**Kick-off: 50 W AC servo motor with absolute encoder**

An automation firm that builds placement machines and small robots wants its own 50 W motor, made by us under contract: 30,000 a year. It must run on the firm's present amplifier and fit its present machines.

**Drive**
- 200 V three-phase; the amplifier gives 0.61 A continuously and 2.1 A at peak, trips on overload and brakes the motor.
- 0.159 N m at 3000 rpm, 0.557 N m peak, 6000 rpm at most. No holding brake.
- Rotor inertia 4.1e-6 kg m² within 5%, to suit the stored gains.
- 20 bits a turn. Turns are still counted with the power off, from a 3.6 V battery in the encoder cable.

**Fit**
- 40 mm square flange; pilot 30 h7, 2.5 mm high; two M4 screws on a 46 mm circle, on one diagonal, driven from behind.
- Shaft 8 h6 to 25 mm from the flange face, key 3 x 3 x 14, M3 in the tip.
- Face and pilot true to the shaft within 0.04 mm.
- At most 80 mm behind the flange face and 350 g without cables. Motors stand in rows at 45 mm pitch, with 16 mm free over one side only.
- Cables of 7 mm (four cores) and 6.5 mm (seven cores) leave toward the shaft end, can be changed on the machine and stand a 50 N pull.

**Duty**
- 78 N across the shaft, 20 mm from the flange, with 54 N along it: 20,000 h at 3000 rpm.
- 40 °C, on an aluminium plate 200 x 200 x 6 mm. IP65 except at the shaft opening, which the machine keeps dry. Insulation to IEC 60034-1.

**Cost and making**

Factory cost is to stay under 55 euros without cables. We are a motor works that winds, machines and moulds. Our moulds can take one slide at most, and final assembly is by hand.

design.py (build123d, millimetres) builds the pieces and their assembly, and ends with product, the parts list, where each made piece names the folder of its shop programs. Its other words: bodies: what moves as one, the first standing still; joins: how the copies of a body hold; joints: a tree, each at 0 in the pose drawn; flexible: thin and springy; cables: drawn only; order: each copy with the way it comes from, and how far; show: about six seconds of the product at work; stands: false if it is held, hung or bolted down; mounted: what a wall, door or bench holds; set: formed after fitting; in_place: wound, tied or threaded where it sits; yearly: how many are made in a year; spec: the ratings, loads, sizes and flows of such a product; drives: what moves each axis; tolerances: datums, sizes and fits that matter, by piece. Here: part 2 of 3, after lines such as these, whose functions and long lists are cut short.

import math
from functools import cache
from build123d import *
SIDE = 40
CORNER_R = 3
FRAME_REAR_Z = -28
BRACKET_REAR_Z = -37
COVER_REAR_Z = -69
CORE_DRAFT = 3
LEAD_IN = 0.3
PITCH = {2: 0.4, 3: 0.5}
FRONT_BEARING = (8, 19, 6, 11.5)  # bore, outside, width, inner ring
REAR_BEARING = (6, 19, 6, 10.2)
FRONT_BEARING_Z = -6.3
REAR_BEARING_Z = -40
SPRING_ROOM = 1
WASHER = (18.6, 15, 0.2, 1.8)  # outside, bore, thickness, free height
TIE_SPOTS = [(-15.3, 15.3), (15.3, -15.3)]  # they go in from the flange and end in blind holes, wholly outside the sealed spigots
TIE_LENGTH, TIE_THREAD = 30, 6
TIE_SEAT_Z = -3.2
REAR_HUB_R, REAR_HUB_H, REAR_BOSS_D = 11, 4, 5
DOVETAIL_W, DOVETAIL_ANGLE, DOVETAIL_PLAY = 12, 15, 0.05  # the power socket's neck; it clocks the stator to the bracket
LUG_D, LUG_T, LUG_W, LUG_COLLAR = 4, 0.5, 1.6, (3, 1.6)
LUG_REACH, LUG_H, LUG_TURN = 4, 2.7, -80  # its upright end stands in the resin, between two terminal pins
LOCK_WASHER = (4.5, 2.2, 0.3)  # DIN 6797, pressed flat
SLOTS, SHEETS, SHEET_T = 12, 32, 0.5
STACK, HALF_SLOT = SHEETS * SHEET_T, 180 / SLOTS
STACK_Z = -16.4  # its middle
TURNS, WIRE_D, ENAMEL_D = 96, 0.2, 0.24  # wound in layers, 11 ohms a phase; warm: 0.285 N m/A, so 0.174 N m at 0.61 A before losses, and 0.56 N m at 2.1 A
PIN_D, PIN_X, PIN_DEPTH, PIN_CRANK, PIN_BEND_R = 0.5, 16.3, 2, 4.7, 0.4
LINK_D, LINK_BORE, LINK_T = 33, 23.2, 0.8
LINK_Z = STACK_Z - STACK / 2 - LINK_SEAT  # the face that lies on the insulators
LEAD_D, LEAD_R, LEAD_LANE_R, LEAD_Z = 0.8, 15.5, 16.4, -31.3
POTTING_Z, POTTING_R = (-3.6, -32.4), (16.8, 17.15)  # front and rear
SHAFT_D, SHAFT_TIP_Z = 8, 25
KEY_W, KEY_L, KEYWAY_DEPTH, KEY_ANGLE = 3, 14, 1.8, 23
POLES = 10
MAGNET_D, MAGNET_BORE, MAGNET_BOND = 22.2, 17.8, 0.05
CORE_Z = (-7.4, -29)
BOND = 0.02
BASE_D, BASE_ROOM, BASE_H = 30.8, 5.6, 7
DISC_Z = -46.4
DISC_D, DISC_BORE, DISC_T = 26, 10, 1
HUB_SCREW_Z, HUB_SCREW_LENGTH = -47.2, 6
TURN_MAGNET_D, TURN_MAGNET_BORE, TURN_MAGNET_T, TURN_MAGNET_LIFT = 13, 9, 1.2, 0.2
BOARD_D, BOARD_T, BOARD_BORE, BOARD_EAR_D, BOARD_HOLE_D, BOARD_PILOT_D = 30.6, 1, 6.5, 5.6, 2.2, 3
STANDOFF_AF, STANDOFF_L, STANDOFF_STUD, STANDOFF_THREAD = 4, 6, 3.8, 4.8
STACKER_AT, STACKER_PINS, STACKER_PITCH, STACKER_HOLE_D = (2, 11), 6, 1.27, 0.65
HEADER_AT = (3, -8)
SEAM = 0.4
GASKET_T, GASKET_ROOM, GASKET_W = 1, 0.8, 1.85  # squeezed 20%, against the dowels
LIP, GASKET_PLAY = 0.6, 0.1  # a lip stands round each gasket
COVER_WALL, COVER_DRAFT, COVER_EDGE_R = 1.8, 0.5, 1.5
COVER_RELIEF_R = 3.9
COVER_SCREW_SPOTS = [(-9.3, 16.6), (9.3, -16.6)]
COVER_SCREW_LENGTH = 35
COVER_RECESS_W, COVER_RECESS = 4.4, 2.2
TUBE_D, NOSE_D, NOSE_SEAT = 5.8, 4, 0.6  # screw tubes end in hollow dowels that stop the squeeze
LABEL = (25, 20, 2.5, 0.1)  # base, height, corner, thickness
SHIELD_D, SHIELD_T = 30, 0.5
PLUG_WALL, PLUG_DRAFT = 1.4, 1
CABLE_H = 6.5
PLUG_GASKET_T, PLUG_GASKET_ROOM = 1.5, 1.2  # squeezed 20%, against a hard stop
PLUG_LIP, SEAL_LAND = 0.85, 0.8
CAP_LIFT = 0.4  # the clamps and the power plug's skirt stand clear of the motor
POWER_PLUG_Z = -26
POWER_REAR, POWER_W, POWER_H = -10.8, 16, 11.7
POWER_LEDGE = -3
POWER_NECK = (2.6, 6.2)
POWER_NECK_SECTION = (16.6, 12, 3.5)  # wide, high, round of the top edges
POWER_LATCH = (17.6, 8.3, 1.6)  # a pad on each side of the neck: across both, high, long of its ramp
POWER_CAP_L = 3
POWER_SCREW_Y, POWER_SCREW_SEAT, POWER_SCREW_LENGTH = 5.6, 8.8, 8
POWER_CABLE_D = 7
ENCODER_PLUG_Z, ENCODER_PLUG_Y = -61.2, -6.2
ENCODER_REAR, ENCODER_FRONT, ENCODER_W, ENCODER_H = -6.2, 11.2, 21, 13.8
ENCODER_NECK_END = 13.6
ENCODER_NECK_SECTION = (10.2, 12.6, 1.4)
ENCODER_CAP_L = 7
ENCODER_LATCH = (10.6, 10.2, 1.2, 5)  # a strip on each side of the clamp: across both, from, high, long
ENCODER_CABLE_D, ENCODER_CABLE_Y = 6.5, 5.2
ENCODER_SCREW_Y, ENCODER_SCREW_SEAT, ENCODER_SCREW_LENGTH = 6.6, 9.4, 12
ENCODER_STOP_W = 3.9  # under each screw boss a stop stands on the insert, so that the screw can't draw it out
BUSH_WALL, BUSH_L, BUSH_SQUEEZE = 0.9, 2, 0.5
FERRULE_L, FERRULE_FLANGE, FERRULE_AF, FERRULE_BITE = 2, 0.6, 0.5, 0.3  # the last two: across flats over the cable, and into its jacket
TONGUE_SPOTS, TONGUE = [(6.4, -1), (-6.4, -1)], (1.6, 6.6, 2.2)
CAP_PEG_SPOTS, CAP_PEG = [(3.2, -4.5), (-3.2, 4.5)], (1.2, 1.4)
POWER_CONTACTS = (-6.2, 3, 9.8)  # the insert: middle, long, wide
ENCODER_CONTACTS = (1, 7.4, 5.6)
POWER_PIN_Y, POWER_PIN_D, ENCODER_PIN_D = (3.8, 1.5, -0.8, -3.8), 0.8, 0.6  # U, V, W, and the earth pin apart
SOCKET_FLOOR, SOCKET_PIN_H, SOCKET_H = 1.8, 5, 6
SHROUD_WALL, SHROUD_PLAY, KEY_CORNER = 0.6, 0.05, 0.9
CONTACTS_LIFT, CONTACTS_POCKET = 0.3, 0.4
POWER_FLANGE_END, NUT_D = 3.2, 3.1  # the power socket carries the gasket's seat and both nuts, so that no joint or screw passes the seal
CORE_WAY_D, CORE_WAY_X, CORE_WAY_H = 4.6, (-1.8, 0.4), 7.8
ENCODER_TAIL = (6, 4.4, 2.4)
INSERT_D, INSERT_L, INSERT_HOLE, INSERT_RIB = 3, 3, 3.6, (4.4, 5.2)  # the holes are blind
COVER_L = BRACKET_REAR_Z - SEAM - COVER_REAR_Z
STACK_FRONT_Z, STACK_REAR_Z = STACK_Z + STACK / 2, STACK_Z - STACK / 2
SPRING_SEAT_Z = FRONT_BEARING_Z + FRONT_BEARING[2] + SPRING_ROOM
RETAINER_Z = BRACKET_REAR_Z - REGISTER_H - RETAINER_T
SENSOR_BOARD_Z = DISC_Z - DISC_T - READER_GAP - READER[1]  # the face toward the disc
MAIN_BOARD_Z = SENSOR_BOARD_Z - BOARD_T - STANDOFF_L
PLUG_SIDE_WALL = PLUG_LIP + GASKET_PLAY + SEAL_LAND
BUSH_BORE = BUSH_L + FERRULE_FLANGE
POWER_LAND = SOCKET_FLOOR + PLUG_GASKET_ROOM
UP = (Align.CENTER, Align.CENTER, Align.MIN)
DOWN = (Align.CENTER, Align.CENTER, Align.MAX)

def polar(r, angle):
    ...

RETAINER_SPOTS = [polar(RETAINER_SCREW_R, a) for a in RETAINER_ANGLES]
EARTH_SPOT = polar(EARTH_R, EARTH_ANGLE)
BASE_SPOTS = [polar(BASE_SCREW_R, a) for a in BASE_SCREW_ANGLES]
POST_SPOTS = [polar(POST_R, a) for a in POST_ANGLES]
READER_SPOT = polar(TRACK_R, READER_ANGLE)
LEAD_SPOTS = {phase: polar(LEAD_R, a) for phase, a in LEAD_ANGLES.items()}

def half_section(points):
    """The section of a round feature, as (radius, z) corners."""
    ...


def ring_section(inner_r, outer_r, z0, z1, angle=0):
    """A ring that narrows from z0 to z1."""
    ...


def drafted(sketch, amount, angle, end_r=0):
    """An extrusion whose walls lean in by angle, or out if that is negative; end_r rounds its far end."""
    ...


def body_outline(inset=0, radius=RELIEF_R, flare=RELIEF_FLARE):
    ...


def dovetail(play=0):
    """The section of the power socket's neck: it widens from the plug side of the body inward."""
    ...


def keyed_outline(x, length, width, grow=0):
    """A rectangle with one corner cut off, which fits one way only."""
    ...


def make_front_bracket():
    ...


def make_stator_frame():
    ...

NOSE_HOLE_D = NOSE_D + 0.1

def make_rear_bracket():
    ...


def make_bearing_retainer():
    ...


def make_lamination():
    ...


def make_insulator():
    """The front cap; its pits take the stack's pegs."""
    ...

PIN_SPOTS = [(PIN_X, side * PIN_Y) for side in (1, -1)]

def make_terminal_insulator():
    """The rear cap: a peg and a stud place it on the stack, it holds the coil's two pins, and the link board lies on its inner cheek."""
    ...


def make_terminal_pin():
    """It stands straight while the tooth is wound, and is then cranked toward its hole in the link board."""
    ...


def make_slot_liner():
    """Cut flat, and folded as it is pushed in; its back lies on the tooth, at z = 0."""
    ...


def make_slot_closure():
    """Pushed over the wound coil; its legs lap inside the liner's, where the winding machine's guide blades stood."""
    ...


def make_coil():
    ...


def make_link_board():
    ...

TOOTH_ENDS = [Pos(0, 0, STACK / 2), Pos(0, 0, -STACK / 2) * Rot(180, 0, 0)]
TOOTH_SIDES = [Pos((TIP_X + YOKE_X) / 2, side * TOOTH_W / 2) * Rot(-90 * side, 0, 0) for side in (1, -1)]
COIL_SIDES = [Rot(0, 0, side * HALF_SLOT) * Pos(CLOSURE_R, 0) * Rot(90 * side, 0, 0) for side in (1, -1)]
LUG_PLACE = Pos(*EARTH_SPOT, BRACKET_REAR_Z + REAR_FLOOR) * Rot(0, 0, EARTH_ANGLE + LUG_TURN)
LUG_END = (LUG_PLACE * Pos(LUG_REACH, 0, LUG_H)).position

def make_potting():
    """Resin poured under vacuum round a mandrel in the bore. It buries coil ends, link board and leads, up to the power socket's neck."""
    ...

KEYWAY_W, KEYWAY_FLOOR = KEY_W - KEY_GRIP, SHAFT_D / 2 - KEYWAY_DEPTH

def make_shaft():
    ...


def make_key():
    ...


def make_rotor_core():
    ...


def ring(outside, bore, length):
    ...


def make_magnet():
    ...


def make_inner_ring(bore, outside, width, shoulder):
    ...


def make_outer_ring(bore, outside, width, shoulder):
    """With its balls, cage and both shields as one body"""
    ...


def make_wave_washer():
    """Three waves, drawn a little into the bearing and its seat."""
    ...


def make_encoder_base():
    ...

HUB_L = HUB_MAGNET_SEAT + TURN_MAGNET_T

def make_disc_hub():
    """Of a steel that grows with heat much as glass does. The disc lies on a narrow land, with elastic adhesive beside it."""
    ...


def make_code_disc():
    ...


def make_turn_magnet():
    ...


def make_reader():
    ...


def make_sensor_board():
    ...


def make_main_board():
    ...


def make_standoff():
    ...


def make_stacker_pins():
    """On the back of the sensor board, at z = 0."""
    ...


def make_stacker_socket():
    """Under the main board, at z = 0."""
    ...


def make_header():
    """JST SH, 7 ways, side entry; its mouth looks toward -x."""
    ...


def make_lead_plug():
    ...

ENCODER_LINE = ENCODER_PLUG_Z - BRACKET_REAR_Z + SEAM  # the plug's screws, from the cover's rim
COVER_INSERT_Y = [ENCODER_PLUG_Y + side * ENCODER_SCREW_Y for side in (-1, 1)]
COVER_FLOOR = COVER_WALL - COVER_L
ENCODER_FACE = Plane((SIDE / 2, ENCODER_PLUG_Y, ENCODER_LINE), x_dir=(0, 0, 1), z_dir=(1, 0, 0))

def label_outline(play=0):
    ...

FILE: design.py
def make_encoder_cover():
    """The rim lies at z = 0, the closed end toward -z."""
    with BuildPart() as cover:
        with BuildSketch(mode=Mode.PRIVATE) as plan:
            RectangleRounded(SIDE, SIDE, CORNER_R)
        add(drafted(plan.sketch, -COVER_L, COVER_DRAFT))
        fillet(cover.edges().group_by(Axis.Z)[0], COVER_EDGE_R)
        with BuildSketch(mode=Mode.PRIVATE) as plan:
            add(body_outline(-0.01, COVER_RELIEF_R, 2))
        add(drafted(plan.sketch, -COVER_L, COVER_DRAFT), mode=Mode.INTERSECT)
        # flat seat of the encoder plug
        with BuildSketch(Plane.YZ.offset(SIDE / 2)):
            with Locations((ENCODER_PLUG_Y, ENCODER_LINE + ENCODER_REAR)):
                RectangleRounded(ENCODER_W, ENCODER_NECK_END - ENCODER_REAR, 3, align=(Align.CENTER, Align.MIN))
        extrude(amount=-1)
        with BuildSketch(mode=Mode.PRIVATE) as plan:
            add(body_outline(COVER_WALL, COVER_RELIEF_R, 2))
        add(drafted(plan.sketch, COVER_FLOOR, COVER_DRAFT), mode=Mode.SUBTRACT)
        # screw tubes, with a collar under each recess
        with BuildSketch(mode=Mode.PRIVATE) as plan:
            with Locations(*COVER_SCREW_SPOTS):
                Circle(TUBE_D / 2)
            Rectangle(SIDE - COVER_WALL, SIDE - COVER_WALL, mode=Mode.INTERSECT)
        add(drafted(plan.sketch, COVER_FLOOR, -COVER_DRAFT))
        with BuildSketch(Plane.XY.offset(-COVER_L + COVER_RECESS + COVER_WALL), mode=Mode.PRIVATE) as plan:
            with Locations(*COVER_SCREW_SPOTS):
                Circle(COVER_RECESS_W / 2 + 1.5)
            Rectangle(SIDE - 2, SIDE - 2, mode=Mode.INTERSECT)
        add(drafted(plan.sketch, -COVER_RECESS, -COVER_DRAFT))
        extrude(body_outline(LIP, COVER_RELIEF_R, 2), amount=SEAM - GASKET_ROOM, mode=Mode.SUBTRACT)
        with Locations(*[(x, y, SEAM - GASKET_ROOM) for x, y in COVER_SCREW_SPOTS]):
            Cylinder(NOSE_D / 2, GASKET_ROOM + NOSE_SEAT, align=UP)
        chamfer(cover.faces().filter_by(Plane.XY).group_by(Axis.Z)[-1].edges(), 0.2)
        for end in (SEAM + NOSE_SEAT, -COVER_L):
            with BuildSketch(Plane.XY.offset(-COVER_L / 2), mode=Mode.PRIVATE) as plan:
                with Locations(*COVER_SCREW_SPOTS):
                    Circle(BOARD_HOLE_D / 2)
            add(drafted(plan.sketch, end + COVER_L / 2, -COVER_DRAFT), mode=Mode.SUBTRACT)
        with BuildSketch(Plane.XY.offset(-COVER_L + COVER_RECESS), mode=Mode.PRIVATE) as plan:
            for x, y in COVER_SCREW_SPOTS:
                with Locations((x, y + math.copysign(3, y))):
                    SlotCenterToCenter(6, COVER_RECESS_W, rotation=90)
        add(drafted(plan.sketch, -COVER_RECESS, -2 * COVER_DRAFT), mode=Mode.SUBTRACT)
        # ribs for the plug's inserts, which end behind the main board
        depth, width = INSERT_RIB
        with BuildSketch(Plane.XY.offset(ENCODER_LINE + width / 2), mode=Mode.PRIVATE) as plan:
            with Locations(*[(SIDE / 2 - depth, y) for y in COVER_INSERT_Y]):
                RectangleRounded(depth - 1, width, 0.8, align=(Align.MIN, Align.CENTER))
        add(drafted(plan.sketch, COVER_FLOOR - ENCODER_LINE - width / 2, -COVER_DRAFT))
        with BuildSketch(ENCODER_FACE):
            with Locations((0, ENCODER_SCREW_Y), (0, -ENCODER_SCREW_Y)):
                Circle(INSERT_D / 2)
            add(keyed_outline(ENCODER_CONTACTS[0], *ENCODER_TAIL[:2], SHROUD_PLAY))
        extrude(amount=-INSERT_HOLE, mode=Mode.SUBTRACT)
        with BuildSketch(Plane.XY.offset(-COVER_L)):
            add(label_outline(0.3))
        extrude(amount=2 * LABEL[3], mode=Mode.SUBTRACT)
    return cover.part


def gasket_outline():
    """It passes inside both screws, so that they lie outside the seal."""
    rim = body_outline(LIP + GASKET_PLAY, COVER_RELIEF_R, 2)
    with BuildSketch() as outline:
        add(rim)
        add(body_outline(LIP + GASKET_PLAY + GASKET_W, COVER_RELIEF_R, 2), mode=Mode.SUBTRACT)
        with Locations(*COVER_SCREW_SPOTS):
            Circle(NOSE_HOLE_D / 2 + 1.5)
        add(rim, mode=Mode.INTERSECT)
        with Locations(*[(x, y + math.copysign(3, y)) for x, y in COVER_SCREW_SPOTS]):
            SlotCenterToCenter(6, NOSE_HOLE_D, rotation=90, mode=Mode.SUBTRACT)
    return outline.sketch


def make_cover_gasket():
    with BuildPart() as gasket:
        extrude(gasket_outline(), amount=GASKET_T)
    return gasket.part


def make_label():
    with BuildPart() as label:
        extrude(label_outline(), amount=LABEL[3])
    return label.part


def make_magnetic_shield():
    with BuildPart() as shield:
        Cylinder(SHIELD_D / 2, SHIELD_T, align=UP)
    return shield.part


# ---------------------------------------------------------------- plugs

def hood(x0, x1, width, height, corner, edge, y=0):
    """A drafted block with rounded corners and a rounded top."""
    with BuildPart() as block:
        with BuildSketch(mode=Mode.PRIVATE) as plan:
            with Locations(((x0 + x1) / 2, y)):
                RectangleRounded(x1 - x0, width, corner)
        add(drafted(plan.sketch, height, PLUG_DRAFT))
        if edge:
            fillet(block.edges().group_by(Axis.Z)[-1], edge)
    return block.part


def neck_section(width, height, edge, lift=0):
    """Across the cable, about its axis."""
    lean = height * math.tan(math.radians(PLUG_DRAFT))
    with BuildSketch() as section:
        Polygon((-width / 2, lift - CABLE_H), (width / 2, lift - CABLE_H), (width / 2 - lean, height - CABLE_H), (lean - width / 2, height - CABLE_H), align=None)
        fillet(section.vertices().group_by(Axis.Y)[-1], edge)
    return section.sketch


def across(x, y=0):
    return Plane((x, y, CABLE_H), x_dir=(0, 1, 0), z_dir=(1, 0, 0))


POWER_FOOT = (POWER_REAR, POWER_FLANGE_END, POWER_W, 2.2)  # from, to, wide, corner
ENCODER_FOOT = (ENCODER_REAR, ENCODER_FRONT, ENCODER_W, 3.4)


def foot_outline(x0, x1, width, corner, inset):
    with BuildSketch() as outline:
        with Locations(((x0 + x1) / 2, 0)):
            RectangleRounded(x1 - x0 - 2 * inset, width - 2 * inset, corner - inset)
    return outline.sketch


def shroud_size(contacts, play=0):
    return [size + 2 * (SHROUD_PLAY + SHROUD_WALL + play) for size in contacts[1:]]


def contacts_pocket(contacts, height):
    """In the shell's roof; it places the insert."""
    with BuildPart() as pocket:
        with BuildSketch(Plane.XY.offset(height - PLUG_WALL + CONTACTS_POCKET)):
            add(keyed_outline(*contacts, BOND))
        extrude(amount=-1)
    return pocket.part


def ferrule_seat(cable_d):
    with BuildPart() as seat:
        with BuildSketch():
            RegularPolygon((cable_d + FERRULE_AF) / 2 + 0.05, 6, major_radius=False, rotation=90)
        extrude(amount=FERRULE_L)
    return seat.part


CHAMBER_L, CHAMBER_W = shroud_size(POWER_CONTACTS, 0.15)
CHAMBER_X = (POWER_CONTACTS[0] - CHAMBER_L / 2, POWER_CONTACTS[0] + CHAMBER_L / 2)
POWER_SCREW_SPOTS = [(0, POWER_SCREW_Y), (0, -POWER_SCREW_Y)]
POWER_JACKET_END = POWER_NECK[1] - BUSH_BORE - 0.3


def power_opening(grow=0):
    """Inside the power plug's gasket: wide round the socket, so that all four cores leave straight, and narrow between the screws."""
    side = [*((x, CHAMBER_W / 2) for x in CHAMBER_X), *((x, CORE_WAY_D / 2 + 0.3) for x in CORE_WAY_X)]
    with BuildSketch() as opening:
        Polygon(*[(x, -y) for x, y in side], *side[::-1], align=None)
        fillet(opening.vertices(), 0.5)
        if grow:
            offset(amount=grow)
    return opening.sketch


def power_room():
    """The hollow under the power plug: a recess for the socket's flange and the gasket, a chamber for the contacts, and a vault over the cores."""
    roof = POWER_H - PLUG_WALL - POWER_LAND
    with BuildPart() as room:
        with Locations((0, 0, POWER_LAND)):
            add(drafted(power_opening(), CORE_WAY_H - POWER_LAND, PLUG_DRAFT))
            add(hood(*CHAMBER_X, CHAMBER_W, roof, 0.5, 0.3))
            add(hood(POWER_CONTACTS[0], CORE_WAY_X[1], CORE_WAY_D + 0.6, roof, 0.5, 0.3))
        add(contacts_pocket(POWER_CONTACTS, POWER_H))
        extrude(foot_outline(*POWER_FOOT, PLUG_LIP), amount=POWER_LAND)
    return room.part


def make_power_plug():
    (start, end), (latch_w, latch_h, ramp) = POWER_NECK, POWER_LATCH
    with BuildPart() as shell:
        add(hood(POWER_REAR, end - 0.5, POWER_W, POWER_SCREW_SEAT, 2.2, 0))
        add(hood(POWER_REAR, POWER_LEDGE, POWER_W, POWER_H, 2.2, 1.8))
        add(hood(POWER_REAR + 2, end - 0.5, 2 * (POWER_SCREW_Y - 2), POWER_H, 2.2, 1.2))
        with BuildPart() as neck:
            with BuildSketch(across(start)):
                add(neck_section(*POWER_NECK_SECTION))
            extrude(amount=end - start)
            fillet(neck.faces().sort_by(Axis.X)[0].edges().sort_by(Axis.Z)[1:], 1)
        with BuildSketch(mode=Mode.PRIVATE) as plan:
            side = [(start - 0.5, POWER_W / 2 - 0.3), (start + ramp, latch_w / 2), (end + 1, latch_w / 2)]
            Polygon(*[(x, -y) for x, y in side], *side[::-1], align=None)
        add(drafted(plan.sketch, latch_h, PLUG_DRAFT))
        split(bisect_by=Plane.YZ.offset(end), keep=Keep.BOTTOM)
        split(bisect_by=Plane.XY.offset(CAP_LIFT))
        add(power_room(), mode=Mode.SUBTRACT)
        with BuildSketch(Plane.XY.offset(POWER_SCREW_SEAT), mode=Mode.PRIVATE) as plan:
            with Locations(*POWER_SCREW_SPOTS):
                Circle(BOARD_HOLE_D / 2)
        add(drafted(plan.sketch, POWER_LAND - POWER_SCREW_SEAT, -COVER_DRAFT), mode=Mode.SUBTRACT)
        for d, reach in ((CORE_WAY_D, CORE_WAY_X[1] - 0.5), (POWER_CABLE_D + 0.2, POWER_JACKET_END)):
            with BuildSketch(across(end)):
                Circle(d / 2)
            extrude(amount=reach - end, mode=Mode.SUBTRACT)
        with BuildSketch(across(end)):
            Circle(POWER_CABLE_D / 2 + BUSH_WALL)
            with Locations(*TONGUE_SPOTS):
                RectangleRounded(TONGUE[0] + 0.1, TONGUE[1] + 0.1, 0.55)
        extrude(amount=-BUSH_BORE, mode=Mode.SUBTRACT)
    return shell.part


def make_power_cap():
    """Welded to the plug's neck at z = 0, where it holds the ferrule against pull and twist."""
    with BuildPart() as cap:
        add(drafted(neck_section(*POWER_NECK_SECTION, CAP_LIFT), POWER_CAP_L, COVER_DRAFT))
        fillet(cap.edges().group_by(Axis.Z)[-1], 0.8)
        with BuildSketch(mode=Mode.PRIVATE) as plan:
            with Locations(*TONGUE_SPOTS):
                RectangleRounded(TONGUE[0], TONGUE[1], 0.5)
        add(drafted(plan.sketch, -TONGUE[2], PLUG_DRAFT))
        with BuildSketch(Plane.XY.offset(FERRULE_L), mode=Mode.PRIVATE) as plan:
            Circle(POWER_CABLE_D / 2 + 0.05)
        add(drafted(plan.sketch, POWER_CAP_L - FERRULE_L, -CORE_DRAFT), mode=Mode.SUBTRACT)
        add(ferrule_seat(POWER_CABLE_D), mode=Mode.SUBTRACT)
    return cap.part


def encoder_room():
    """The hollow under the encoder plug, less its two screw bosses, and the gasket's recess, less their stops."""
    top, bosses = ENCODER_H - PLUG_WALL, [(0, ENCODER_SCREW_Y + 3), (0, -ENCODER_SCREW_Y - 3)]
    with BuildPart() as room:
        add(hood(ENCODER_REAR + PLUG_SIDE_WALL, ENCODER_FRONT - PLUG_SIDE_WALL, ENCODER_W - 2 * PLUG_SIDE_WALL, top, 2, 1.5))
        for width, low in ((ENCODER_STOP_W + 2 * (GASKET_PLAY + SEAL_LAND), 0), (COVER_RECESS_W + 2.4, ENCODER_SCREW_SEAT - PLUG_WALL)):
            with BuildSketch(Plane.XY.offset(low), mode=Mode.PRIVATE) as plan:
                with Locations(*bosses):
                    SlotCenterToCenter(6, width, rotation=90)
            add(drafted(plan.sketch, top - low, -PLUG_DRAFT), mode=Mode.SUBTRACT)
        add(contacts_pocket(ENCODER_CONTACTS, ENCODER_H))
        extrude(foot_outline(*ENCODER_FOOT, PLUG_LIP), amount=PLUG_GASKET_ROOM)
        with BuildSketch():
            with Locations(*bosses):
                SlotCenterToCenter(6, ENCODER_STOP_W, rotation=90)
        extrude(amount=PLUG_GASKET_ROOM, mode=Mode.SUBTRACT)
    return room.part


def make_encoder_plug():
    with BuildPart() as shell:
        add(hood(ENCODER_REAR, ENCODER_FRONT, ENCODER_W, ENCODER_H, 3.4, 2.9))
        with BuildSketch(across(ENCODER_NECK_END, ENCODER_CABLE_Y)):
            add(neck_section(*ENCODER_NECK_SECTION))
        extrude(amount=ENCODER_FRONT - ENCODER_NECK_END - 4)
        add(encoder_room(), mode=Mode.SUBTRACT)
        with BuildSketch(Plane.XY.offset(ENCODER_SCREW_SEAT), mode=Mode.PRIVATE) as seats:
            with Locations((0, ENCODER_SCREW_Y), (0, -ENCODER_SCREW_Y)):
                Circle(COVER_RECESS_W / 2)
        add(drafted(seats.sketch, ENCODER_H - ENCODER_SCREW_SEAT, -PLUG_DRAFT), mode=Mode.SUBTRACT)
        with BuildSketch(mode=Mode.PRIVATE) as plan:
            with Locations((0, ENCODER_SCREW_Y), (0, -ENCODER_SCREW_Y)):
                Circle(BOARD_HOLE_D / 2)
        add(drafted(plan.sketch, ENCODER_SCREW_SEAT, -COVER_DRAFT), mode=Mode.SUBTRACT)
        with BuildSketch(across(ENCODER_NECK_END, ENCODER_CABLE_Y)):
            Circle(ENCODER_CABLE_D / 2 + 0.1)
        extrude(amount=ENCODER_FRONT - ENCODER_NECK_END - 3.5, mode=Mode.SUBTRACT)
        with BuildSketch(across(ENCODER_NECK_END, ENCODER_CABLE_Y)):
            Circle(ENCODER_CABLE_D / 2 + BUSH_WALL)
        extrude(amount=-BUSH_BORE, mode=Mode.SUBTRACT)
        with BuildSketch(across(ENCODER_NECK_END, ENCODER_CABLE_Y)):
            with Locations(*CAP_PEG_SPOTS):
                Circle(CAP_PEG[0] / 2 + 0.05)
        extrude(amount=-CAP_PEG[1] - 0.3, mode=Mode.SUBTRACT)
    return shell.part


def make_encoder_cap():
    """Welded to the plug's neck at z = 0, where it holds the ferrule against pull and twist."""
    latch_w, latch_from, latch_h, latch_l = ENCODER_LATCH
    with BuildPart() as cap:
        add(drafted(neck_section(*ENCODER_NECK_SECTION, CAP_LIFT), ENCODER_CAP_L, COVER_DRAFT))
        fillet(cap.edges().group_by(Axis.Z)[-1], 1)
        with BuildSketch(mode=Mode.PRIVATE) as plan:
            with Locations((0, latch_from - CABLE_H)):
                Rectangle(latch_w, latch_h, align=(Align.CENTER, Align.MIN))
        add(drafted(plan.sketch, latch_l, PLUG_DRAFT))
        with Locations(*CAP_PEG_SPOTS):
            Cylinder(CAP_PEG[0] / 2, CAP_PEG[1], align=DOWN)
        chamfer(cap.edges().group_by(Axis.Z)[0], 0.2)
        with BuildSketch(Plane.XY.offset(FERRULE_L), mode=Mode.PRIVATE) as plan:
            Circle(ENCODER_CABLE_D / 2 + 0.05)
        add(drafted(plan.sketch, ENCODER_CAP_L - FERRULE_L, -PLUG_DRAFT), mode=Mode.SUBTRACT)
        add(ferrule_seat(ENCODER_CABLE_D), mode=Mode.SUBTRACT)
    return cap.part


def make_bush(cable_d):
    return ring(cable_d + 2 * BUSH_WALL, cable_d, BUSH_L + BUSH_SQUEEZE)


def make_ferrule(cable_d):
    """As crimped: a hexagon that bites into the jacket, beyond a flange that ends at z = 0."""
    with BuildPart() as ferrule:
        with BuildSketch():
            RegularPolygon((cable_d + FERRULE_AF) / 2, 6, major_radius=False, rotation=90)
        extrude(amount=FERRULE_L)
        Cylinder(cable_d / 2 + BUSH_WALL - 0.05, FERRULE_FLANGE, align=DOWN)
        Hole(cable_d / 2 - FERRULE_BITE)
    return ferrule.part


POWER_PINS = [(POWER_CONTACTS[0], y) for y in POWER_PIN_Y]
ENCODER_PINS = [(ENCODER_CONTACTS[0] + x, y) for x in (-2.7, -0.9, 0.9, 2.7) for y in (-1.3, 1.3)][1:]  # none at the cut corner
ENTRY = 0.35  # the chamfers of shroud and insert: together they catch a plug that comes 0.7 aside


def shrouded_pins(contacts, pins, pin_d):
    with BuildPart() as block:
        with BuildSketch():
            with Locations((contacts[0], 0)):
                RectangleRounded(*shroud_size(contacts), 0.6)
        extrude(amount=SOCKET_H)
        with BuildSketch(Plane.XY.offset(SOCKET_FLOOR)):
            add(keyed_outline(*contacts, SHROUD_PLAY))
        extrude(amount=SOCKET_H, mode=Mode.SUBTRACT)
        chamfer(block.faces().sort_by(Axis.Z)[-1].inner_wires()[0].edges(), ENTRY)
        with Locations(*pins):
            Cylinder(pin_d / 2, SOCKET_PIN_H, align=UP)
        chamfer(block.edges().filter_by_position(Axis.Z, SOCKET_PIN_H - 0.01, SOCKET_PIN_H + 0.01), pin_d / 4)
    return block.part


def make_power_socket():
    """Its flange lies on the motor's face, at z = 0. Its neck is wired and potted with the stator, and slides into the rear bracket."""
    neck_from = BRACKET_REAR_Z + REAR_HUB_H + DOVETAIL_PLAY - POWER_PLUG_Z
    flange = foot_outline(*POWER_FOOT, PLUG_LIP + GASKET_PLAY)
    with BuildPart() as socket:
        with BuildSketch(Plane.YZ.offset(neck_from)):
            Polygon(*[(y, x - SIDE / 2) for x, y in dovetail()], align=None)
            with Locations((0, -SIDE / 2)):
                Circle(POTTING_R[1], mode=Mode.SUBTRACT)
        extrude(amount=FRAME_REAR_Z - POWER_PLUG_Z - neck_from, dir=(1, 0, 0))
        chamfer(socket.edges().group_by(Axis.X)[0].filter_by(lambda e: abs(e.center().Y) > 1), LEAD_IN)
        extrude(flange, amount=SOCKET_FLOOR)
        with BuildSketch():
            with Locations(*POWER_SCREW_SPOTS):
                Circle(NUT_D / 2)
            add(flange, mode=Mode.INTERSECT)
        extrude(amount=POWER_LAND)
        with Locations(*POWER_SCREW_SPOTS):
            Hole(2 / 2)
        add(shrouded_pins(POWER_CONTACTS, POWER_PINS, POWER_PIN_D))
    return socket.part


def make_encoder_socket():
    """It stands on the cover at z = 0; its keyed tail is bonded and sealed into the wall, and carries the leads."""
    with BuildPart() as socket:
        extrude(keyed_outline(ENCODER_CONTACTS[0], *ENCODER_TAIL[:2]), amount=-ENCODER_TAIL[2])
        chamfer(socket.edges().group_by(Axis.Z)[0], LEAD_IN)
        add(shrouded_pins(ENCODER_CONTACTS, ENCODER_PINS, ENCODER_PIN_D))
    return socket.part


def make_contacts(contacts, pins, pin_d, height):
    """The plug's insert, with its crimp sockets; the cores enter its side above the shroud."""
    nose = SOCKET_FLOOR + CONTACTS_LIFT
    with BuildPart() as insert:
        with BuildSketch(Plane.XY.offset(nose)):
            add(keyed_outline(*contacts))
        extrude(amount=height - PLUG_WALL + CONTACTS_POCKET - nose)
        chamfer(insert.edges().group_by(Axis.Z)[0], ENTRY)
        with Locations(*[(x, y, nose) for x, y in pins]):
            Cylinder(pin_d / 2, SOCKET_H - nose, align=UP, mode=Mode.SUBTRACT)
            Cone(pin_d / 2 + 0.2, pin_d / 2, 0.3, align=UP, mode=Mode.SUBTRACT)
    return insert.part


def plug_gasket(foot, opening, screw_y, screw_room):
    """It passes inside both screws."""
    with BuildPart() as gasket:
        with BuildSketch():
            add(foot_outline(*foot, PLUG_LIP + GASKET_PLAY))
            add(opening, mode=Mode.SUBTRACT)
            with Locations((0, screw_y + 3), (0, -screw_y - 3)):
                SlotCenterToCenter(6, screw_room, rotation=90, mode=Mode.SUBTRACT)
        extrude(amount=PLUG_GASKET_T)
    return gasket.part


def make_power_gasket():
    return plug_gasket(POWER_FOOT, power_opening(0.3), POWER_SCREW_Y, NUT_D + 2 * GASKET_PLAY)


def make_encoder_gasket():
    with BuildSketch() as opening:
        with Locations((ENCODER_CONTACTS[0], 0)):
            RectangleRounded(*shroud_size(ENCODER_CONTACTS, GASKET_PLAY), 0.7)
    return plug_gasket(ENCODER_FOOT, opening.sketch, ENCODER_SCREW_Y, ENCODER_STOP_W + 2 * GASKET_PLAY)


# ---------------------------------------------------------------- standard parts

def make_pan_screw(length):
    """ISO 7045, M2."""
    with BuildPart() as screw:
        revolve(half_section([(0, -length), (0.76, -length), (1, 0.24 - length), (1, 0), (2, 0), (2, 1.6), (0, 1.6)]), Axis.Z)
        fillet(screw.edges().group_by(Axis.Z)[-1], 0.9)
        with BuildSketch(Plane.XY.offset(1.6)):
            Rectangle(2, 0.45)
            Rectangle(0.45, 2)
        extrude(amount=-0.9, mode=Mode.SUBTRACT)
    return screw.part


def make_cap_screw(length):
    """ISO 4762, M3."""
    with BuildPart() as screw:
        revolve(half_section([(0, -length), (1.14, -length), (1.5, 0.36 - length), (1.5, 0), (2.75, 0), (2.75, 2.7), (2.5, 3), (0, 3)]), Axis.Z)
        with BuildSketch(Plane.XY.offset(3)):
            RegularPolygon(2.5 / 2, 6, major_radius=False)
        extrude(amount=-1.65, mode=Mode.SUBTRACT)
    return screw.part


def make_insert():
    with BuildPart() as insert:
        revolve(ring_section(2 / 2, INSERT_D / 2, 0, -INSERT_L), Axis.Z)
    return insert.part


def make_lock_washer():
    return ring(*LOCK_WASHER)


def make_earth_lug():
    """A ring with a tapped collar. Its tongue gives as the screw draws the ring onto the bracket."""
    with BuildPart() as lug:
        with BuildSketch():
            Circle(LUG_D / 2)
            Rectangle(LUG_REACH, LUG_W, align=(Align.MIN, Align.CENTER))
        extrude(amount=LUG_T)
        Cylinder(LUG_COLLAR[0] / 2, LUG_COLLAR[1], align=UP)
        Hole(2 / 2)
        with Locations((LUG_REACH, 0)):
            Box(LUG_T, LUG_W, LUG_H, align=(Align.MAX, Align.CENTER, Align.MIN))
    return lug.part


# ---------------------------------------------------------------- places

MOTOR = Pos(0, 0, SIDE / 2) * Plane.YZ.location  # it lies on its side, plugs toward +y
FLIP = Rot(180, 0, 0)
POWER_SEAT = MOTOR * Plane((SIDE / 2, 0, POWER_PLUG_Z), x_dir=(0, 0, 1), z_dir=(1, 0, 0)).location
ENCODER_SEAT = MOTOR * Plane((SIDE / 2, ENCODER_PLUG_Y, ENCODER_PLUG_Z), x_dir=(0, 0, 1), z_dir=(1, 0, 0)).location
PLUG_GASKET_SINK = Pos(0, 0, (PLUG_GASKET_ROOM - PLUG_GASKET_T) / 2)  # gaskets and grommets are drawn at their free sizes
TEETH = [MOTOR * Rot(0, 0, 360 / SLOTS * k) * Pos(0, 0, STACK_Z) for k in range(SLOTS)]
POWER_CAP_SEAT = POWER_SEAT * across(POWER_NECK[1]).location
ENCODER_CAP_SEAT = ENCODER_SEAT * across(ENCODER_NECK_END, ENCODER_CABLE_Y).location
BUSH_SINK = Pos(0, 0, -BUSH_BORE - BUSH_SQUEEZE / 2)


def at(z, spot=(0, 0)):
    return MOTOR * Pos(*spot, z)


if __name__ == "__main__":
    lamination, standoff, insert = make_lamination(), make_standoff(), make_insert()
    short_screw, base_screw, cover_screw, tie_screw = make_pan_screw(5), make_pan_screw(10), make_pan_screw(COVER_SCREW_LENGTH), make_cap_screw(TIE_LENGTH)
    power_screw, encoder_screw = make_pan_screw(POWER_SCREW_LENGTH), make_pan_screw(ENCODER_SCREW_LENGTH)
    assembly = Compound(children=[
        at(0) * make_front_bracket(),  # Front bracket-1
        at(FRAME_REAR_Z) * make_stator_frame(),  # Stator frame-1
        at(BRACKET_REAR_Z) * make_rear_bracket(),  # Rear bracket-1
        *[at(TIE_SEAT_Z, spot) * tie_screw for spot in TIE_SPOTS],  # Tie screw with thread lock
        *[tooth * Pos(0, 0, k * SHEET_T - STACK / 2) * lamination for tooth in TEETH for k in range(SHEETS)],  # Stator lamination
        *[tooth * TOOTH_ENDS[0] * make_insulator() for tooth in TEETH],  # Tooth insulator
        *[tooth * TOOTH_ENDS[1] * make_terminal_insulator() for tooth in TEETH],  # Terminal insulator

        *[tooth * TOOTH_ENDS[1] * Pos(*spot) * make_terminal_pin() for tooth in TEETH for spot in PIN_SPOTS],  # Terminal pin
        *[tooth * side * make_slot_liner() for tooth in TEETH for side in TOOTH_SIDES],  # Slot liner
        *[tooth * side * make_slot_closure() for tooth in TEETH for side in COIL_SIDES],  # Slot closure
        *[tooth * make_coil() for tooth in TEETH],  # Stator coil
        at(LINK_Z - LINK_T) * make_link_board(),  # Link board-1
        at(0) * make_potting(),  # Stator potting-1
        at(0) * Rot(0, 0, KEY_ANGLE) * make_shaft(),  # Shaft-1
        at(SHAFT_TIP_Z) * Rot(0, 0, KEY_ANGLE) * Pos(KEYWAY_FLOOR, 0) * make_key(),  # Key-1
        at(CORE_Z[1]) * make_rotor_core(),  # Rotor core-1
        at(STACK_REAR_Z) * make_magnet(),  # Rotor magnet-1
        at(FRONT_BEARING_Z) * make_inner_ring(*FRONT_BEARING),  # Front bearing inner ring-1
        at(FRONT_BEARING_Z) * make_outer_ring(*FRONT_BEARING),  # Front bearing outer ring-1
        at(SPRING_SEAT_Z - SPRING_ROOM / 2) * make_wave_washer(),  # Wave washer-1
        at(REAR_BEARING_Z) * make_inner_ring(*REAR_BEARING),  # Rear bearing inner ring-1
        at(REAR_BEARING_Z) * make_outer_ring(*REAR_BEARING),  # Rear bearing outer ring-1
        at(RETAINER_Z) * make_bearing_retainer(),  # Bearing retainer-1
        *[at(RETAINER_Z, spot) * FLIP * short_screw for spot in RETAINER_SPOTS],  # Retainer screw with thread lock
        MOTOR * LUG_PLACE * make_earth_lug(),  # Earth lug-1
        at(BRACKET_REAR_Z, EARTH_SPOT) * FLIP * make_lock_washer(),  # Earth lock washer-1
        at(BRACKET_REAR_Z - LOCK_WASHER[2], EARTH_SPOT) * FLIP * short_screw,  # Earth screw-1
        at(BRACKET_REAR_Z) * make_encoder_base(),  # Encoder base-1
        *[at(BRACKET_REAR_Z - BASE_H, spot) * FLIP * base_screw for spot in BASE_SPOTS],  # Base screw with thread lock
        at(REAR_BEARING_Z) * FLIP * make_disc_hub(),  # Disc hub-1
        at(DISC_Z - DISC_T) * make_code_disc(),  # Encoder code disc-1
        at(REAR_BEARING_Z - HUB_L) * make_turn_magnet(),  # Turn magnet-1
        at(HUB_SCREW_Z) * FLIP * make_cap_screw(HUB_SCREW_LENGTH),  # Hub screw with thread lock-1
        at(SENSOR_BOARD_Z - BOARD_T) * make_sensor_board(),  # Sensor board-1
        at(SENSOR_BOARD_Z, READER_SPOT) * make_reader(),  # Encoder chip-1
        at(SENSOR_BOARD_Z - BOARD_T, STACKER_AT) * FLIP * make_stacker_pins(),  # Stacker pins-1
        *[at(SENSOR_BOARD_Z - BOARD_T, spot) * FLIP * standoff for spot in POST_SPOTS],  # Standoff with thread lock
        at(MAIN_BOARD_Z, STACKER_AT) * FLIP * make_stacker_socket(),  # Stacker socket-1
        at(MAIN_BOARD_Z) * FLIP * make_main_board(),  # Main board-1
        at(MAIN_BOARD_Z - BOARD_T, HEADER_AT) * FLIP * make_header(),  # Lead header-1
        at(MAIN_BOARD_Z - BOARD_T, HEADER_AT) * FLIP * make_lead_plug(),  # Lead plug-1
        *[at(MAIN_BOARD_Z - BOARD_T, spot) * FLIP * short_screw for spot in POST_SPOTS],  # Board screw with thread lock
        at(BRACKET_REAR_Z - (GASKET_ROOM + GASKET_T) / 2) * make_cover_gasket(),  # Cover gasket-1
        at(BRACKET_REAR_Z - SEAM) * make_encoder_cover(),  # Encoder cover-1
        at(COVER_REAR_Z + COVER_WALL) * make_magnetic_shield(),  # Magnetic shield-1
        at(COVER_REAR_Z + LABEL[3]) * make_label(),  # Label-1
        *[at(COVER_REAR_Z + COVER_RECESS, spot) * FLIP * cover_screw for spot in COVER_SCREW_SPOTS],  # Cover screw with thread lock
        *[ENCODER_SEAT * Pos(0, side * ENCODER_SCREW_Y) * insert for side in (1, -1)],  # Insert
        POWER_SEAT * make_power_socket(),  # Power socket-1
        POWER_SEAT * Pos(0, 0, SOCKET_FLOOR) * PLUG_GASKET_SINK * make_power_gasket(),  # Power plug gasket-1
        POWER_SEAT * make_power_plug(),  # Power plug shell-1
        POWER_SEAT * make_contacts(POWER_CONTACTS, POWER_PINS, POWER_PIN_D, POWER_H),  # Power plug contacts-1
        POWER_CAP_SEAT * BUSH_SINK * make_bush(POWER_CABLE_D),  # Power cable grommet-1
        POWER_CAP_SEAT * make_ferrule(POWER_CABLE_D),  # Power cable ferrule-1
        POWER_CAP_SEAT * make_power_cap(),  # Power cable clamp-1
        *[POWER_SEAT * Pos(*spot, POWER_SCREW_SEAT) * power_screw for spot in POWER_SCREW_SPOTS],  # Power plug screw
        ENCODER_SEAT * make_encoder_socket(),  # Encoder socket-1
        ENCODER_SEAT * PLUG_GASKET_SINK * make_encoder_gasket(),  # Encoder plug gasket-1
        ENCODER_SEAT * make_encoder_plug(),  # Encoder plug shell-1
        ENCODER_SEAT * make_contacts(ENCODER_CONTACTS, ENCODER_PINS, ENCODER_PIN_D, ENCODER_H),  # Encoder plug contacts-1
        ENCODER_CAP_SEAT * BUSH_SINK * make_bush(ENCODER_CABLE_D),  # Encoder cable grommet-1
        ENCODER_CAP_SEAT * make_ferrule(ENCODER_CABLE_D),  # Encoder cable ferrule-1
        ENCODER_CAP_SEAT * make_encoder_cap(),  # Encoder cable clamp-1
        *[ENCODER_SEAT * Pos(0, side * ENCODER_SCREW_Y, ENCODER_SCREW_SEAT) * encoder_screw for side in (1, -1)],  # Encoder plug screw
    ])


# ---------------------------------------------------------------- the product

def spot(place, *point):
    return [round(v, 2) for v in (place * Pos(*point)).position]


def cable(d, finish, points, first, last=None):
    """A cubic spline through points; first and last are its headings at the ends, and a free end runs out unbent."""
    chords = [Vector(b) - Vector(a) for a, b in zip(points, points[1:])]
    ways = [Vector(first).normalized(), *(chord.normalized() for chord in chords)]
    start = 2 if ways[0].cross(ways[1]).length < 0.001 else 1  # it leaves a plug straight
    for _ in range(12):
        ways[-1] = Vector(last).normalized() if last else (chords[-1].normalized() * 3 - ways[-2]) / 2
        for k in range(start, len(chords)):
            a, b = chords[k - 1].length, chords[k].length
            ways[k] = ((chords[k - 1] * (b / a) + chords[k] * (a / b)) * 3 - ways[k - 1] * b - ways[k + 1] * a) / (2 * (a + b))
    return {"d": d, "finish": finish, "through": [["stator", list(p), [round(v, 2) for v in w.normalized()]] for p, w in zip(points, ways)]}


def copies(name, count):
    return [f"{name}-{k + 1}" for k in range(count)]


def put(names, way=None, travel=10):
    return {"put": [names] if isinstance(names, str) else names, **({"from": way, "travel": travel} if way else {})}


def thread(start, end, male=False):
    return {"male": male, "d": 2, "pitch": PITCH[2], "from": list(start), "to": list(end)}


def radial(angle):
    return [0, *(round(v, 4) for v in polar(1, angle))]


def sheets(tooth):
    return copies("Stator lamination", SLOTS * SHEETS)[tooth * SHEETS:(tooth + 1) * SHEETS]


def films(name, tooth):
    return [put(f"{name}-{2 * tooth + n + 1}", radial(360 / SLOTS * tooth + side * 90), 5) for n, side in enumerate((1, -1))]


FRONT, REAR, ABOVE, BELOW = [1, 0, 0], [-1, 0, 0], [0, 1, 0], [0, -1, 0]
PINS = copies("Terminal pin", 2 * SLOTS)

POWER_COIL = [(-4.5, 28.5, 21.5), (12.5, 34.5, 27.5), (29.5, 34.5, 27.5), (46.5, 28, 27), (55.5, 14, 28.5), (55, -3, 31), (50, -17, 30), (39, -26, 29),
              (26.5, -27.5, 26), (15.5, -22.5, 20.5), (9, -11, 12.5), (7, 3.5, 10.5), (10, 16.5, 15.5), (19, 26, 19), (32.5, 32.5, 18.5), (47.5, 32.5, 20),
              (60, 24.5, 22), (70, 10.5, 22), (72.5, -7, 21), (67, -23, 19), (55, -34.5, 13), (40.5, -37, 10), (24, -32.5, 12), (11, -24.5, 8), (6.5, -16, 5),
              (8.5, 12, 5), (10.5, 23, 8.5), (19.5, 36, 15.5), (34, 48.5, 21.5)]
ENCODER_COIL = [(-20, 26.5, 7.2), (-6, 28, 9), (7, 28.5, 19), (20, 26.5, 27.5), (34, 25, 27.5), (47, 21.5, 20.5), (56.5, 12, 16), (59.5, -1, 10),
                (54, -12.5, 5), (41.5, -20, 4.5), (27, -18.5, 7.5), (18, -10, 10.5), (14, 2.5, 10.5), (17, 18, 12), (28, 35.5, 11), (41, 44, 12.5),
                (55, 45, 12), (66.5, 38, 13), (74, 24.5, 14.5), (76, 5.5, 13), (69.5, -13, 12.5), (53.5, -25, 17), (36, -29, 20), (22.5, -26, 16.5),
                (15, -18, 9), (13, -6, 4), (18, 16.5, 4.5), (20, 26.5, 4), (34.5, 43.5, 4.5), (53, 53.5, 8.5), (69.5, 56.5, 20)]
HEADER_LEVEL = MAIN_BOARD_Z - BOARD_T - 1.5

# The power cable's four cores fan out from the jacket to their own poles: U, V, W, earth
POWER_COLOURS = ("red", "white", "blue", "green")
POWER_CORE_D, POWER_CORE_LIE = 1.4, [(1, -1), (1, 1), (-1, 1), (-1, -1)]
# The encoder's seven cores: 5 V, 0 V, battery plus and minus, the data pair, the shield's drain
ENCODER_COLOURS = ("red", "black", "orange", "brown", "blue", "white", "green")
CORE_D, CORE_PITCH = 0.55, 0.6
CORE_RUN = [(ENCODER_FRONT - 1, ENCODER_CABLE_Y - 1.5, CABLE_H), (ENCODER_CONTACTS[0] + ENCODER_CONTACTS[1] / 2, 1.2, SOCKET_H + 2.4)]
LOOP_R, LOOP_ANGLES = 9, (195, 150, 105, 60, 20)


def power_core(pin, lie, colour):
    y, z = (side * (POWER_CORE_D / 2 + BOND) for side in lie)
    points = [(POWER_JACKET_END, y, CABLE_H + z), (CORE_WAY_X[1] + 0.6, y, CABLE_H + z), (pin[0] + POWER_CONTACTS[1] / 2, pin[1], SOCKET_H + 0.9)]
    return cable(POWER_CORE_D, f"{colour} plastic", [spot(POWER_SEAT, *point) for point in points], REAR)


def encoder_lead(lane):
    """From the main board's plug in a loop under the cover's floor, long enough to lift the cover, to the socket. Pin 1 has the outermost lane."""
    return [spot(MOTOR, HEADER_AT[0] - 4.125, HEADER_AT[1] - lane, HEADER_LEVEL),
            *[spot(MOTOR, *polar(LOOP_R + lane * CORE_PITCH, a), HEADER_LEVEL - 2.2) for a in LOOP_ANGLES],
            spot(ENCODER_SEAT, 0, -lane * CORE_PITCH, -ENCODER_TAIL[2])]


def motor_lead(pin_y, end, colour):
    """From the power socket's neck round the back of the link board; it is soldered in the open, and then buried in the resin."""
    first, last = math.degrees(math.asin(-pin_y / POTTING_R[1])), math.degrees(math.atan2(end[1], end[0]))
    way = math.copysign(1, last)
    lane, turn = (LEAD_LANE_R, 115) if abs(last - first) > 25 else (LEAD_R, 135)
    between = [spot(MOTOR, *polar(lane, first + way * a), LEAD_Z) for a in range(11, int(abs(last - first)) - 5, 12)]
    return cable(LEAD_D, f"{colour} plastic", [spot(MOTOR, *polar(POTTING_R[1], first), LEAD_Z), *between, spot(MOTOR, *end)], radial(first + way * turn))


LEAD_ENDS = [*((x, y, LINK_Z - LINK_T) for x, y in LEAD_SPOTS.values()), tuple(LUG_END)]

product = {
    "name": "AC servo motor, 40 mm flange, 50 W, 200 V, with 20-bit absolute encoder",
    "yearly": 30000,
    "pieces": {
        "Front bracket": {"folder": "front_bracket", "material": "aluminium A380", "finish": "black paint"},
        "Stator frame": {"folder": "stator_frame", "material": "aluminium 6063-T6", "finish": "black paint"},
        "Rear bracket": {"folder": "rear_bracket", "material": "aluminium A380", "finish": "black paint"},
        "Stator lamination": {"folder": "stator_lamination", "material": "electrical steel M400-50A", "finish": "steel"},
        "Tooth insulator": {"folder": "tooth_insulator", "material": "PBT-GF30 V0", "finish": "white plastic"},
        "Terminal insulator": {"folder": "terminal_insulator", "material": "PBT-GF30 V0", "finish": "white plastic"},
        "Slot liner": {"folder": "slot_liner", "material": "PET", "finish": "white plastic", "flexible": True, "set": True},
        "Slot closure": {"folder": "slot_closure", "material": "PET", "finish": "white plastic", "flexible": True, "set": True},
        "Link board": {"folder": "link_board", "material": "FR4", "finish": "green plastic"},
        "Shaft": {"folder": "shaft", "material": "steel C45", "finish": "steel"},
        "Rotor core": {"folder": "rotor_core", "material": "free-cutting steel 11SMnPb30", "finish": "steel"},
        "Bearing retainer": {"folder": "bearing_retainer", "material": "stainless spring steel 301", "finish": "steel", "flexible": True},
        "Encoder base": {"folder": "encoder_base", "material": "aluminium A380", "finish": "aluminium"},
        "Disc hub": {"folder": "disc_hub", "material": "stainless steel 430", "finish": "steel"},
        "Sensor board": {"folder": "sensor_board", "material": "FR4", "finish": "green plastic"},
        "Main board": {"folder": "main_board", "material": "FR4", "finish": "green plastic"},
        "Cover gasket": {"folder": "cover_gasket", "material": "rubber NBR", "finish": "black rubber"},
        "Encoder cover": {"folder": "encoder_cover", "material": "PBT-GF30 V0", "finish": "black plastic"},
        "Magnetic shield": {"folder": "magnetic_shield", "material": "galvanised steel DX51D", "finish": "zinc steel"},
        "Label": {"folder": "label", "material": "PET", "finish": "white plastic"},
        "Power plug shell": {"folder": "power_plug_shell", "material": "PBT-GF30 V0", "finish": "black plastic"},
        "Power cable clamp": {"folder": "power_cable_clamp", "material": "PBT-GF30 V0", "finish": "black plastic"},
        "Power plug gasket": {"folder": "power_plug_gasket", "material": "rubber NBR", "finish": "black rubber"},
        "Encoder plug shell": {"folder": "encoder_plug_shell", "material": "PBT-GF30 V0", "finish": "black plastic"},
        "Encoder cable clamp": {"folder": "encoder_cable_clamp", "material": "PBT-GF30 V0", "finish": "black plastic"},
        "Encoder plug gasket": {"folder": "encoder_plug_gasket", "material": "rubber NBR", "finish": "black rubber"},
        "Stator coil": {"bought": f"enamelled copper wire {WIRE_D} mm grade 2, class 180, {TURNS} turns", "material": "copper", "finish": "copper", "grams": 1.4},
        "Terminal pin": {"bought": f"tinned bronze bobbin pin {PIN_D} x 6.3, with a knurled shank", "material": "phosphor bronze", "finish": "tin", "grams": 0.01},
        "Stator potting": {"bought": "filled epoxy potting resin, class F", "material": "epoxy", "finish": "light grey plastic", "grams": 5},
        "Rotor magnet": {"bought": f"radially oriented NdFeB ring magnet N42SH, epoxy coated, {MAGNET_D} x {MAGNET_BORE} x {STACK:g}, {POLES} poles",
                         "material": "NdFeB", "finish": "dark grey plastic", "grams": 16.6},
        "Key": {"bought": "parallel key ISO 773 form B 3 x 3 x 14", "material": "steel", "finish": "steel", "grams": 1},
        "Front bearing inner ring": {"bought": "BEARING 698"},
        "Front bearing outer ring": {"bought": "BEARING 698"},
        "Rear bearing inner ring": {"bought": "BEARING 626"},
        "Rear bearing outer ring": {"bought": "BEARING 626"},
        "Wave washer": {"bought": f"bearing preload wave washer {WASHER[0]} x {WASHER[1]} x {WASHER[2]}, free height {WASHER[3]}, 20 N at {SPRING_ROOM}",
                        "material": "spring steel", "finish": "blackened steel", "grams": 0.15, "flexible": True},
        "Earth lug": {"bought": "angled solder terminal with tapped M2 collar, tinned brass", "material": "brass", "finish": "tin", "grams": 0.12,
                      "threads": [thread((0, 0, 0), (0, 0, LUG_COLLAR[1]))]},
        "Encoder code disc": {"bought": f"reflective absolute encoder code disc, chrome on glass, 256 lines and a code track, {DISC_D} x {DISC_BORE} x {DISC_T}",
                              "material": "glass", "finish": "chrome", "grams": 1.1},
        "Encoder chip": {"bought": "reflective absolute encoder chip with its own lamp, 22-bit interpolator and run-out correction, SPI, 3.3 V, 125 C, QFN-16 5 x 5",
                         "material": "epoxy", "finish": "black plastic", "grams": 0.07},
        "Turn magnet": {"bought": f"SmCo ring magnet {TURN_MAGNET_D} x {TURN_MAGNET_BORE} x {TURN_MAGNET_T}, magnetised across", "material": "SmCo", "finish": "nickel", "grams": 0.7},
        "Standoff with thread lock": {"bought": f"hexagon standoff M2 x {STANDOFF_L}, male and female, {STANDOFF_AF} across flats", "material": "brass", "finish": "nickel", "grams": 0.7,
                                      "threads": [thread((0, 0, 0), (0, 0, -STANDOFF_STUD), True), thread((0, 0, STANDOFF_L), (0, 0, STANDOFF_L - STANDOFF_THREAD))]},
        "Stacker pins": {"bought": "pin header 2 x 6, 1.27 mm pitch, 125 C", "material": "LCP", "finish": "black plastic", "grams": 0.15},
        "Stacker socket": {"bought": "socket strip 2 x 6, 1.27 mm pitch, 125 C", "material": "LCP", "finish": "black plastic", "grams": 0.25},
        "Lead header": {"bought": "JST SH header SM07B-SRSS-TB", "material": "PA6", "finish": "white plastic", "grams": 0.2},
        "Lead plug": {"bought": "JST SH plug SHR-07V-S-B", "material": "PBT", "finish": "white plastic", "grams": 0.1},
        "Power socket": {"bought": "4-pole motor socket 250 V 3 A, shrouded and keyed, with leads and two M2 nuts, U V W earth", "material": "PBT", "finish": "black plastic", "grams": 1.5,
                         "threads": [thread((x, y, POWER_LAND), (x, y, 0)) for x, y in POWER_SCREW_SPOTS]},
        "Power plug contacts": {"bought": "4-pole keyed crimp contact insert 250 V 3 A", "material": "PBT", "finish": "black plastic", "grams": 0.9},
        "Encoder socket": {"bought": "7-pole panel socket 30 V 1 A, shrouded and keyed, with leads", "material": "PBT", "finish": "black plastic", "grams": 0.8},
        "Encoder plug contacts": {"bought": "7-pole keyed crimp contact insert 30 V 1 A", "material": "PBT", "finish": "black plastic", "grams": 1},
        "Power cable ferrule": {"bought": "flanged crimp ferrule for 7 mm cable, tinned brass", "material": "brass", "finish": "tin", "grams": 0.4},
        "Encoder cable ferrule": {"bought": "flanged crimp ferrule for 6.5 mm cable, tinned brass", "material": "brass", "finish": "tin", "grams": 0.4},
        "Power cable grommet": {"bought": "sealing grommet for 7 mm cable, NBR", "material": "rubber NBR", "finish": "black rubber", "grams": 0.1},
        "Encoder cable grommet": {"bought": "sealing grommet for 6.5 mm cable, NBR", "material": "rubber NBR", "finish": "black rubber", "grams": 0.1},
        "Tie screw with thread lock": {"bought": f"ISO4762 M3x{TIE_LENGTH}"},
        "Hub screw with thread lock": {"bought": f"ISO4762 M3x{HUB_SCREW_LENGTH}"},
        "Retainer screw with thread lock": {"bought": "ISO7045 M2x5"},
        "Earth lock washer": {"bought": "toothed lock washer DIN 6797 A 2.2", "material": "spring steel", "finish": "zinc steel", "grams": 0.03},
        "Earth screw": {"bought": "ISO7045 M2x5"},
        "Base screw with thread lock": {"bought": "ISO7045 M2x10"},
        "Board screw with thread lock": {"bought": "ISO7045 M2x5"},
        "Cover screw with thread lock": {"bought": f"long pan head machine screw M2 x {COVER_SCREW_LENGTH}, cross recess, JIS B 1111", "material": "steel", "finish": "blackened steel", "grams": 0.9,
                        "threads": [thread((0, 0, -COVER_SCREW_LENGTH), (0, 0, 12 - COVER_SCREW_LENGTH), True)]},
        "Power plug screw": {"bought": f"ISO7045 M2x{POWER_SCREW_LENGTH}", "finish": "blackened steel"},
        "Encoder plug screw": {"bought": f"ISO7045 M2x{ENCODER_SCREW_LENGTH}", "finish": "blackened steel"},
        "Insert": {"bought": f"INSERT M2x{INSERT_L}"},
    },
    "bodies": {
        "stator": ["Stator frame-1"],
        "rotor": ["Shaft-1", "Key-1", "Rotor core-1", "Rotor magnet-1", "Front bearing inner ring-1", "Rear bearing inner ring-1",
                  "Disc hub-1", "Encoder code disc-1", "Turn magnet-1", "Hub screw with thread lock-1"],
    },
    "joins": [
        *[[a, b, "press"] for k in range(SLOTS) for a, b in zip(sheets(k), sheets(k)[1:])],  # the die presses each blank's pegs into the one before
        *[[sheets(k)[n], "Stator potting-1", "glue"] for k in range(SLOTS) for n in (0, -1)],
        *[[f"{name} insulator-{k + 1}", sheets(k)[n], "glue"] for k in range(SLOTS) for name, n in (("Tooth", -1), ("Terminal", 0))],  # pegged, wound over and potted
        *[[f"Slot {name}-{n + 1}", f"Stator coil-{n // 2 + 1}", "glue"] for name in ("liner", "closure") for n in range(2 * SLOTS)],  # soaked by the resin
        *[[pin, other, how] for n, pin in enumerate(PINS)
          for other, how in ((f"Terminal insulator-{n // 2 + 1}", "press"), (f"Stator coil-{n // 2 + 1}", "solder"), ("Link board-1", "solder"))],
        *[[name, "Stator potting-1", "glue"] for name in (*copies("Stator coil", SLOTS), "Stator frame-1", "Power socket-1", "Earth lug-1")],
        *[[f"{end} bracket-1", "Stator frame-1", "glue"] for end in ("Front", "Rear")],  # flange sealant on the spigots, for IP65
        ["Rotor core-1", "Shaft-1", "press"],
        ["Rotor magnet-1", "Rotor core-1", "glue"],  # elastic adhesive, cured at 130 C before magnetising, so that the warm core never stretches the brittle ring
        ["Front bearing inner ring-1", "Shaft-1", "press"],
        ["Rear bearing inner ring-1", "Shaft-1", "press"],
        ["Key-1", "Shaft-1", "press"],
        ["Encoder code disc-1", "Disc hub-1", "glue"],
        ["Turn magnet-1", "Disc hub-1", "glue"],
        ["Encoder chip-1", "Sensor board-1", "solder"],
        ["Stacker pins-1", "Sensor board-1", "solder"],
        ["Stacker socket-1", "Main board-1", "solder"],
        ["Lead header-1", "Main board-1", "solder"],
        ["Lead plug-1", "Lead header-1", "press"],  # held by its friction ribs, and pulled by hand
        ["Magnetic shield-1", "Encoder cover-1", "glue"],
        ["Label-1", "Encoder cover-1", "glue"],
        *[[name, "Encoder cover-1", "press"] for name in copies("Insert", 2)],  # knurled, and melted in hot
        ["Encoder socket-1", "Encoder cover-1", "glue"],
        *[["Power socket-1", name, "glue"] for name in ("Stator frame-1", "Rear bracket-1")],  # the same sealant, round its neck
        *[[f"{plug} plug contacts-1", f"{plug} plug shell-1", "glue"] for plug in ("Power", "Encoder")],
        *[[f"{plug} cable clamp-1", f"{plug} plug shell-1", "weld"] for plug in ("Power", "Encoder")],  # ultrasonic; the ridge that melts is left out
    ],
    "joints": [{"name": "shaft", "type": "hinge", "on": "stator", "moves": "rotor", "at": spot(MOTOR, 0, 0, 0), "axis": FRONT}],
    # The stator pack in its frame and the magnet on its core are the motor; the shaft turns without end, and has no brake.
    "drives": [{"joint": "shaft", "by": ["Stator frame-1", "Rotor core-1"], "rated": 0.159, "peak": 0.557, "speed": 6000 * 6, "brake": False}],
    # Supplies, all from the amplifier, which also holds the fuses, the overload trip and the stop circuit:
    #   200 V three-phase, 0.61 A, 2.1 A at peak: power cable, plug, socket, leads U V W, link board, terminal pins, four coils in series a phase, star point.
    #   Earth: fourth core, socket, lead, lug and screw on the rear bracket.
    #   5 V, 60 mA: encoder cable, plug, socket, lead, main board, 3.3 V regulator, stacker, sensor board, encoder chip.
    #   3.6 V from the battery in the cable, microamperes: the same way, through 100 ohms, a changeover diode and a regulator to the controller
    #   and the two turn sensors, which watch without a pause and follow 1000 turns a second.
    #   Position: one RS-485 pair in the same cable.
    "cables": [
        cable(POWER_CABLE_D, "black rubber", [spot(POWER_SEAT, x, 0, CABLE_H) for x in (POWER_JACKET_END, POWER_NECK[1] + POWER_CAP_L - 1)] + POWER_COIL, FRONT),
        *[power_core(*core) for core in zip(POWER_PINS, POWER_CORE_LIE, POWER_COLOURS)],
        cable(ENCODER_CABLE_D, "black rubber", [spot(ENCODER_SEAT, x, ENCODER_CABLE_Y, CABLE_H) for x in (ENCODER_FRONT - 1, ENCODER_NECK_END + ENCODER_CAP_L)] + ENCODER_COIL, FRONT),
        *[cable(CORE_D, f"{colour} plastic", [spot(ENCODER_SEAT, x, y, z + (k - 3) * CORE_PITCH) for x, y, z in CORE_RUN], REAR, REAR)
          for k, colour in enumerate(ENCODER_COLOURS)],
        *[motor_lead(*lead) for lead in zip(POWER_PIN_Y, LEAD_ENDS, POWER_COLOURS)],
        *[cable(CORE_D, f"{colour} plastic", encoder_lead(3 - k), BELOW, ABOVE) for k, colour in enumerate(ENCODER_COLOURS)],
    ],
    "order": [
        *[{"group": f"segment {k + 1}", "steps": [
            put(sheets(k)[0]),  # the stack leaves the die as one piece
            *[put(name, FRONT, 2) for name in sheets(k)[1:]],
            put(f"Tooth insulator-{k + 1}", FRONT, 5),
            put(f"Terminal insulator-{k + 1}", REAR, 5),
            *films("Slot liner", k),
            put(PINS[2 * k:2 * k + 2], REAR, 5),
            {"put": [f"Stator coil-{k + 1}"], "in_place": "wound"},
            *films("Slot closure", k)]} for k in range(SLOTS)],
        {"group": "stator", "steps": [
            put("@segment 1"),
            *[put(f"@segment {k + 1}", radial(360 / SLOTS * k)) for k in range(1, SLOTS)],
            put("Link board-1", REAR, 5),
            put("Stator frame-1", FRONT, 30),
            put("Power socket-1", ABOVE),  # socket and lug stand in the potting mould, and their leads are soldered before the resin is poured
            put("Earth lug-1", REAR, 5),
            {"put": ["Stator potting-1"], "in_place": "poured"}]},
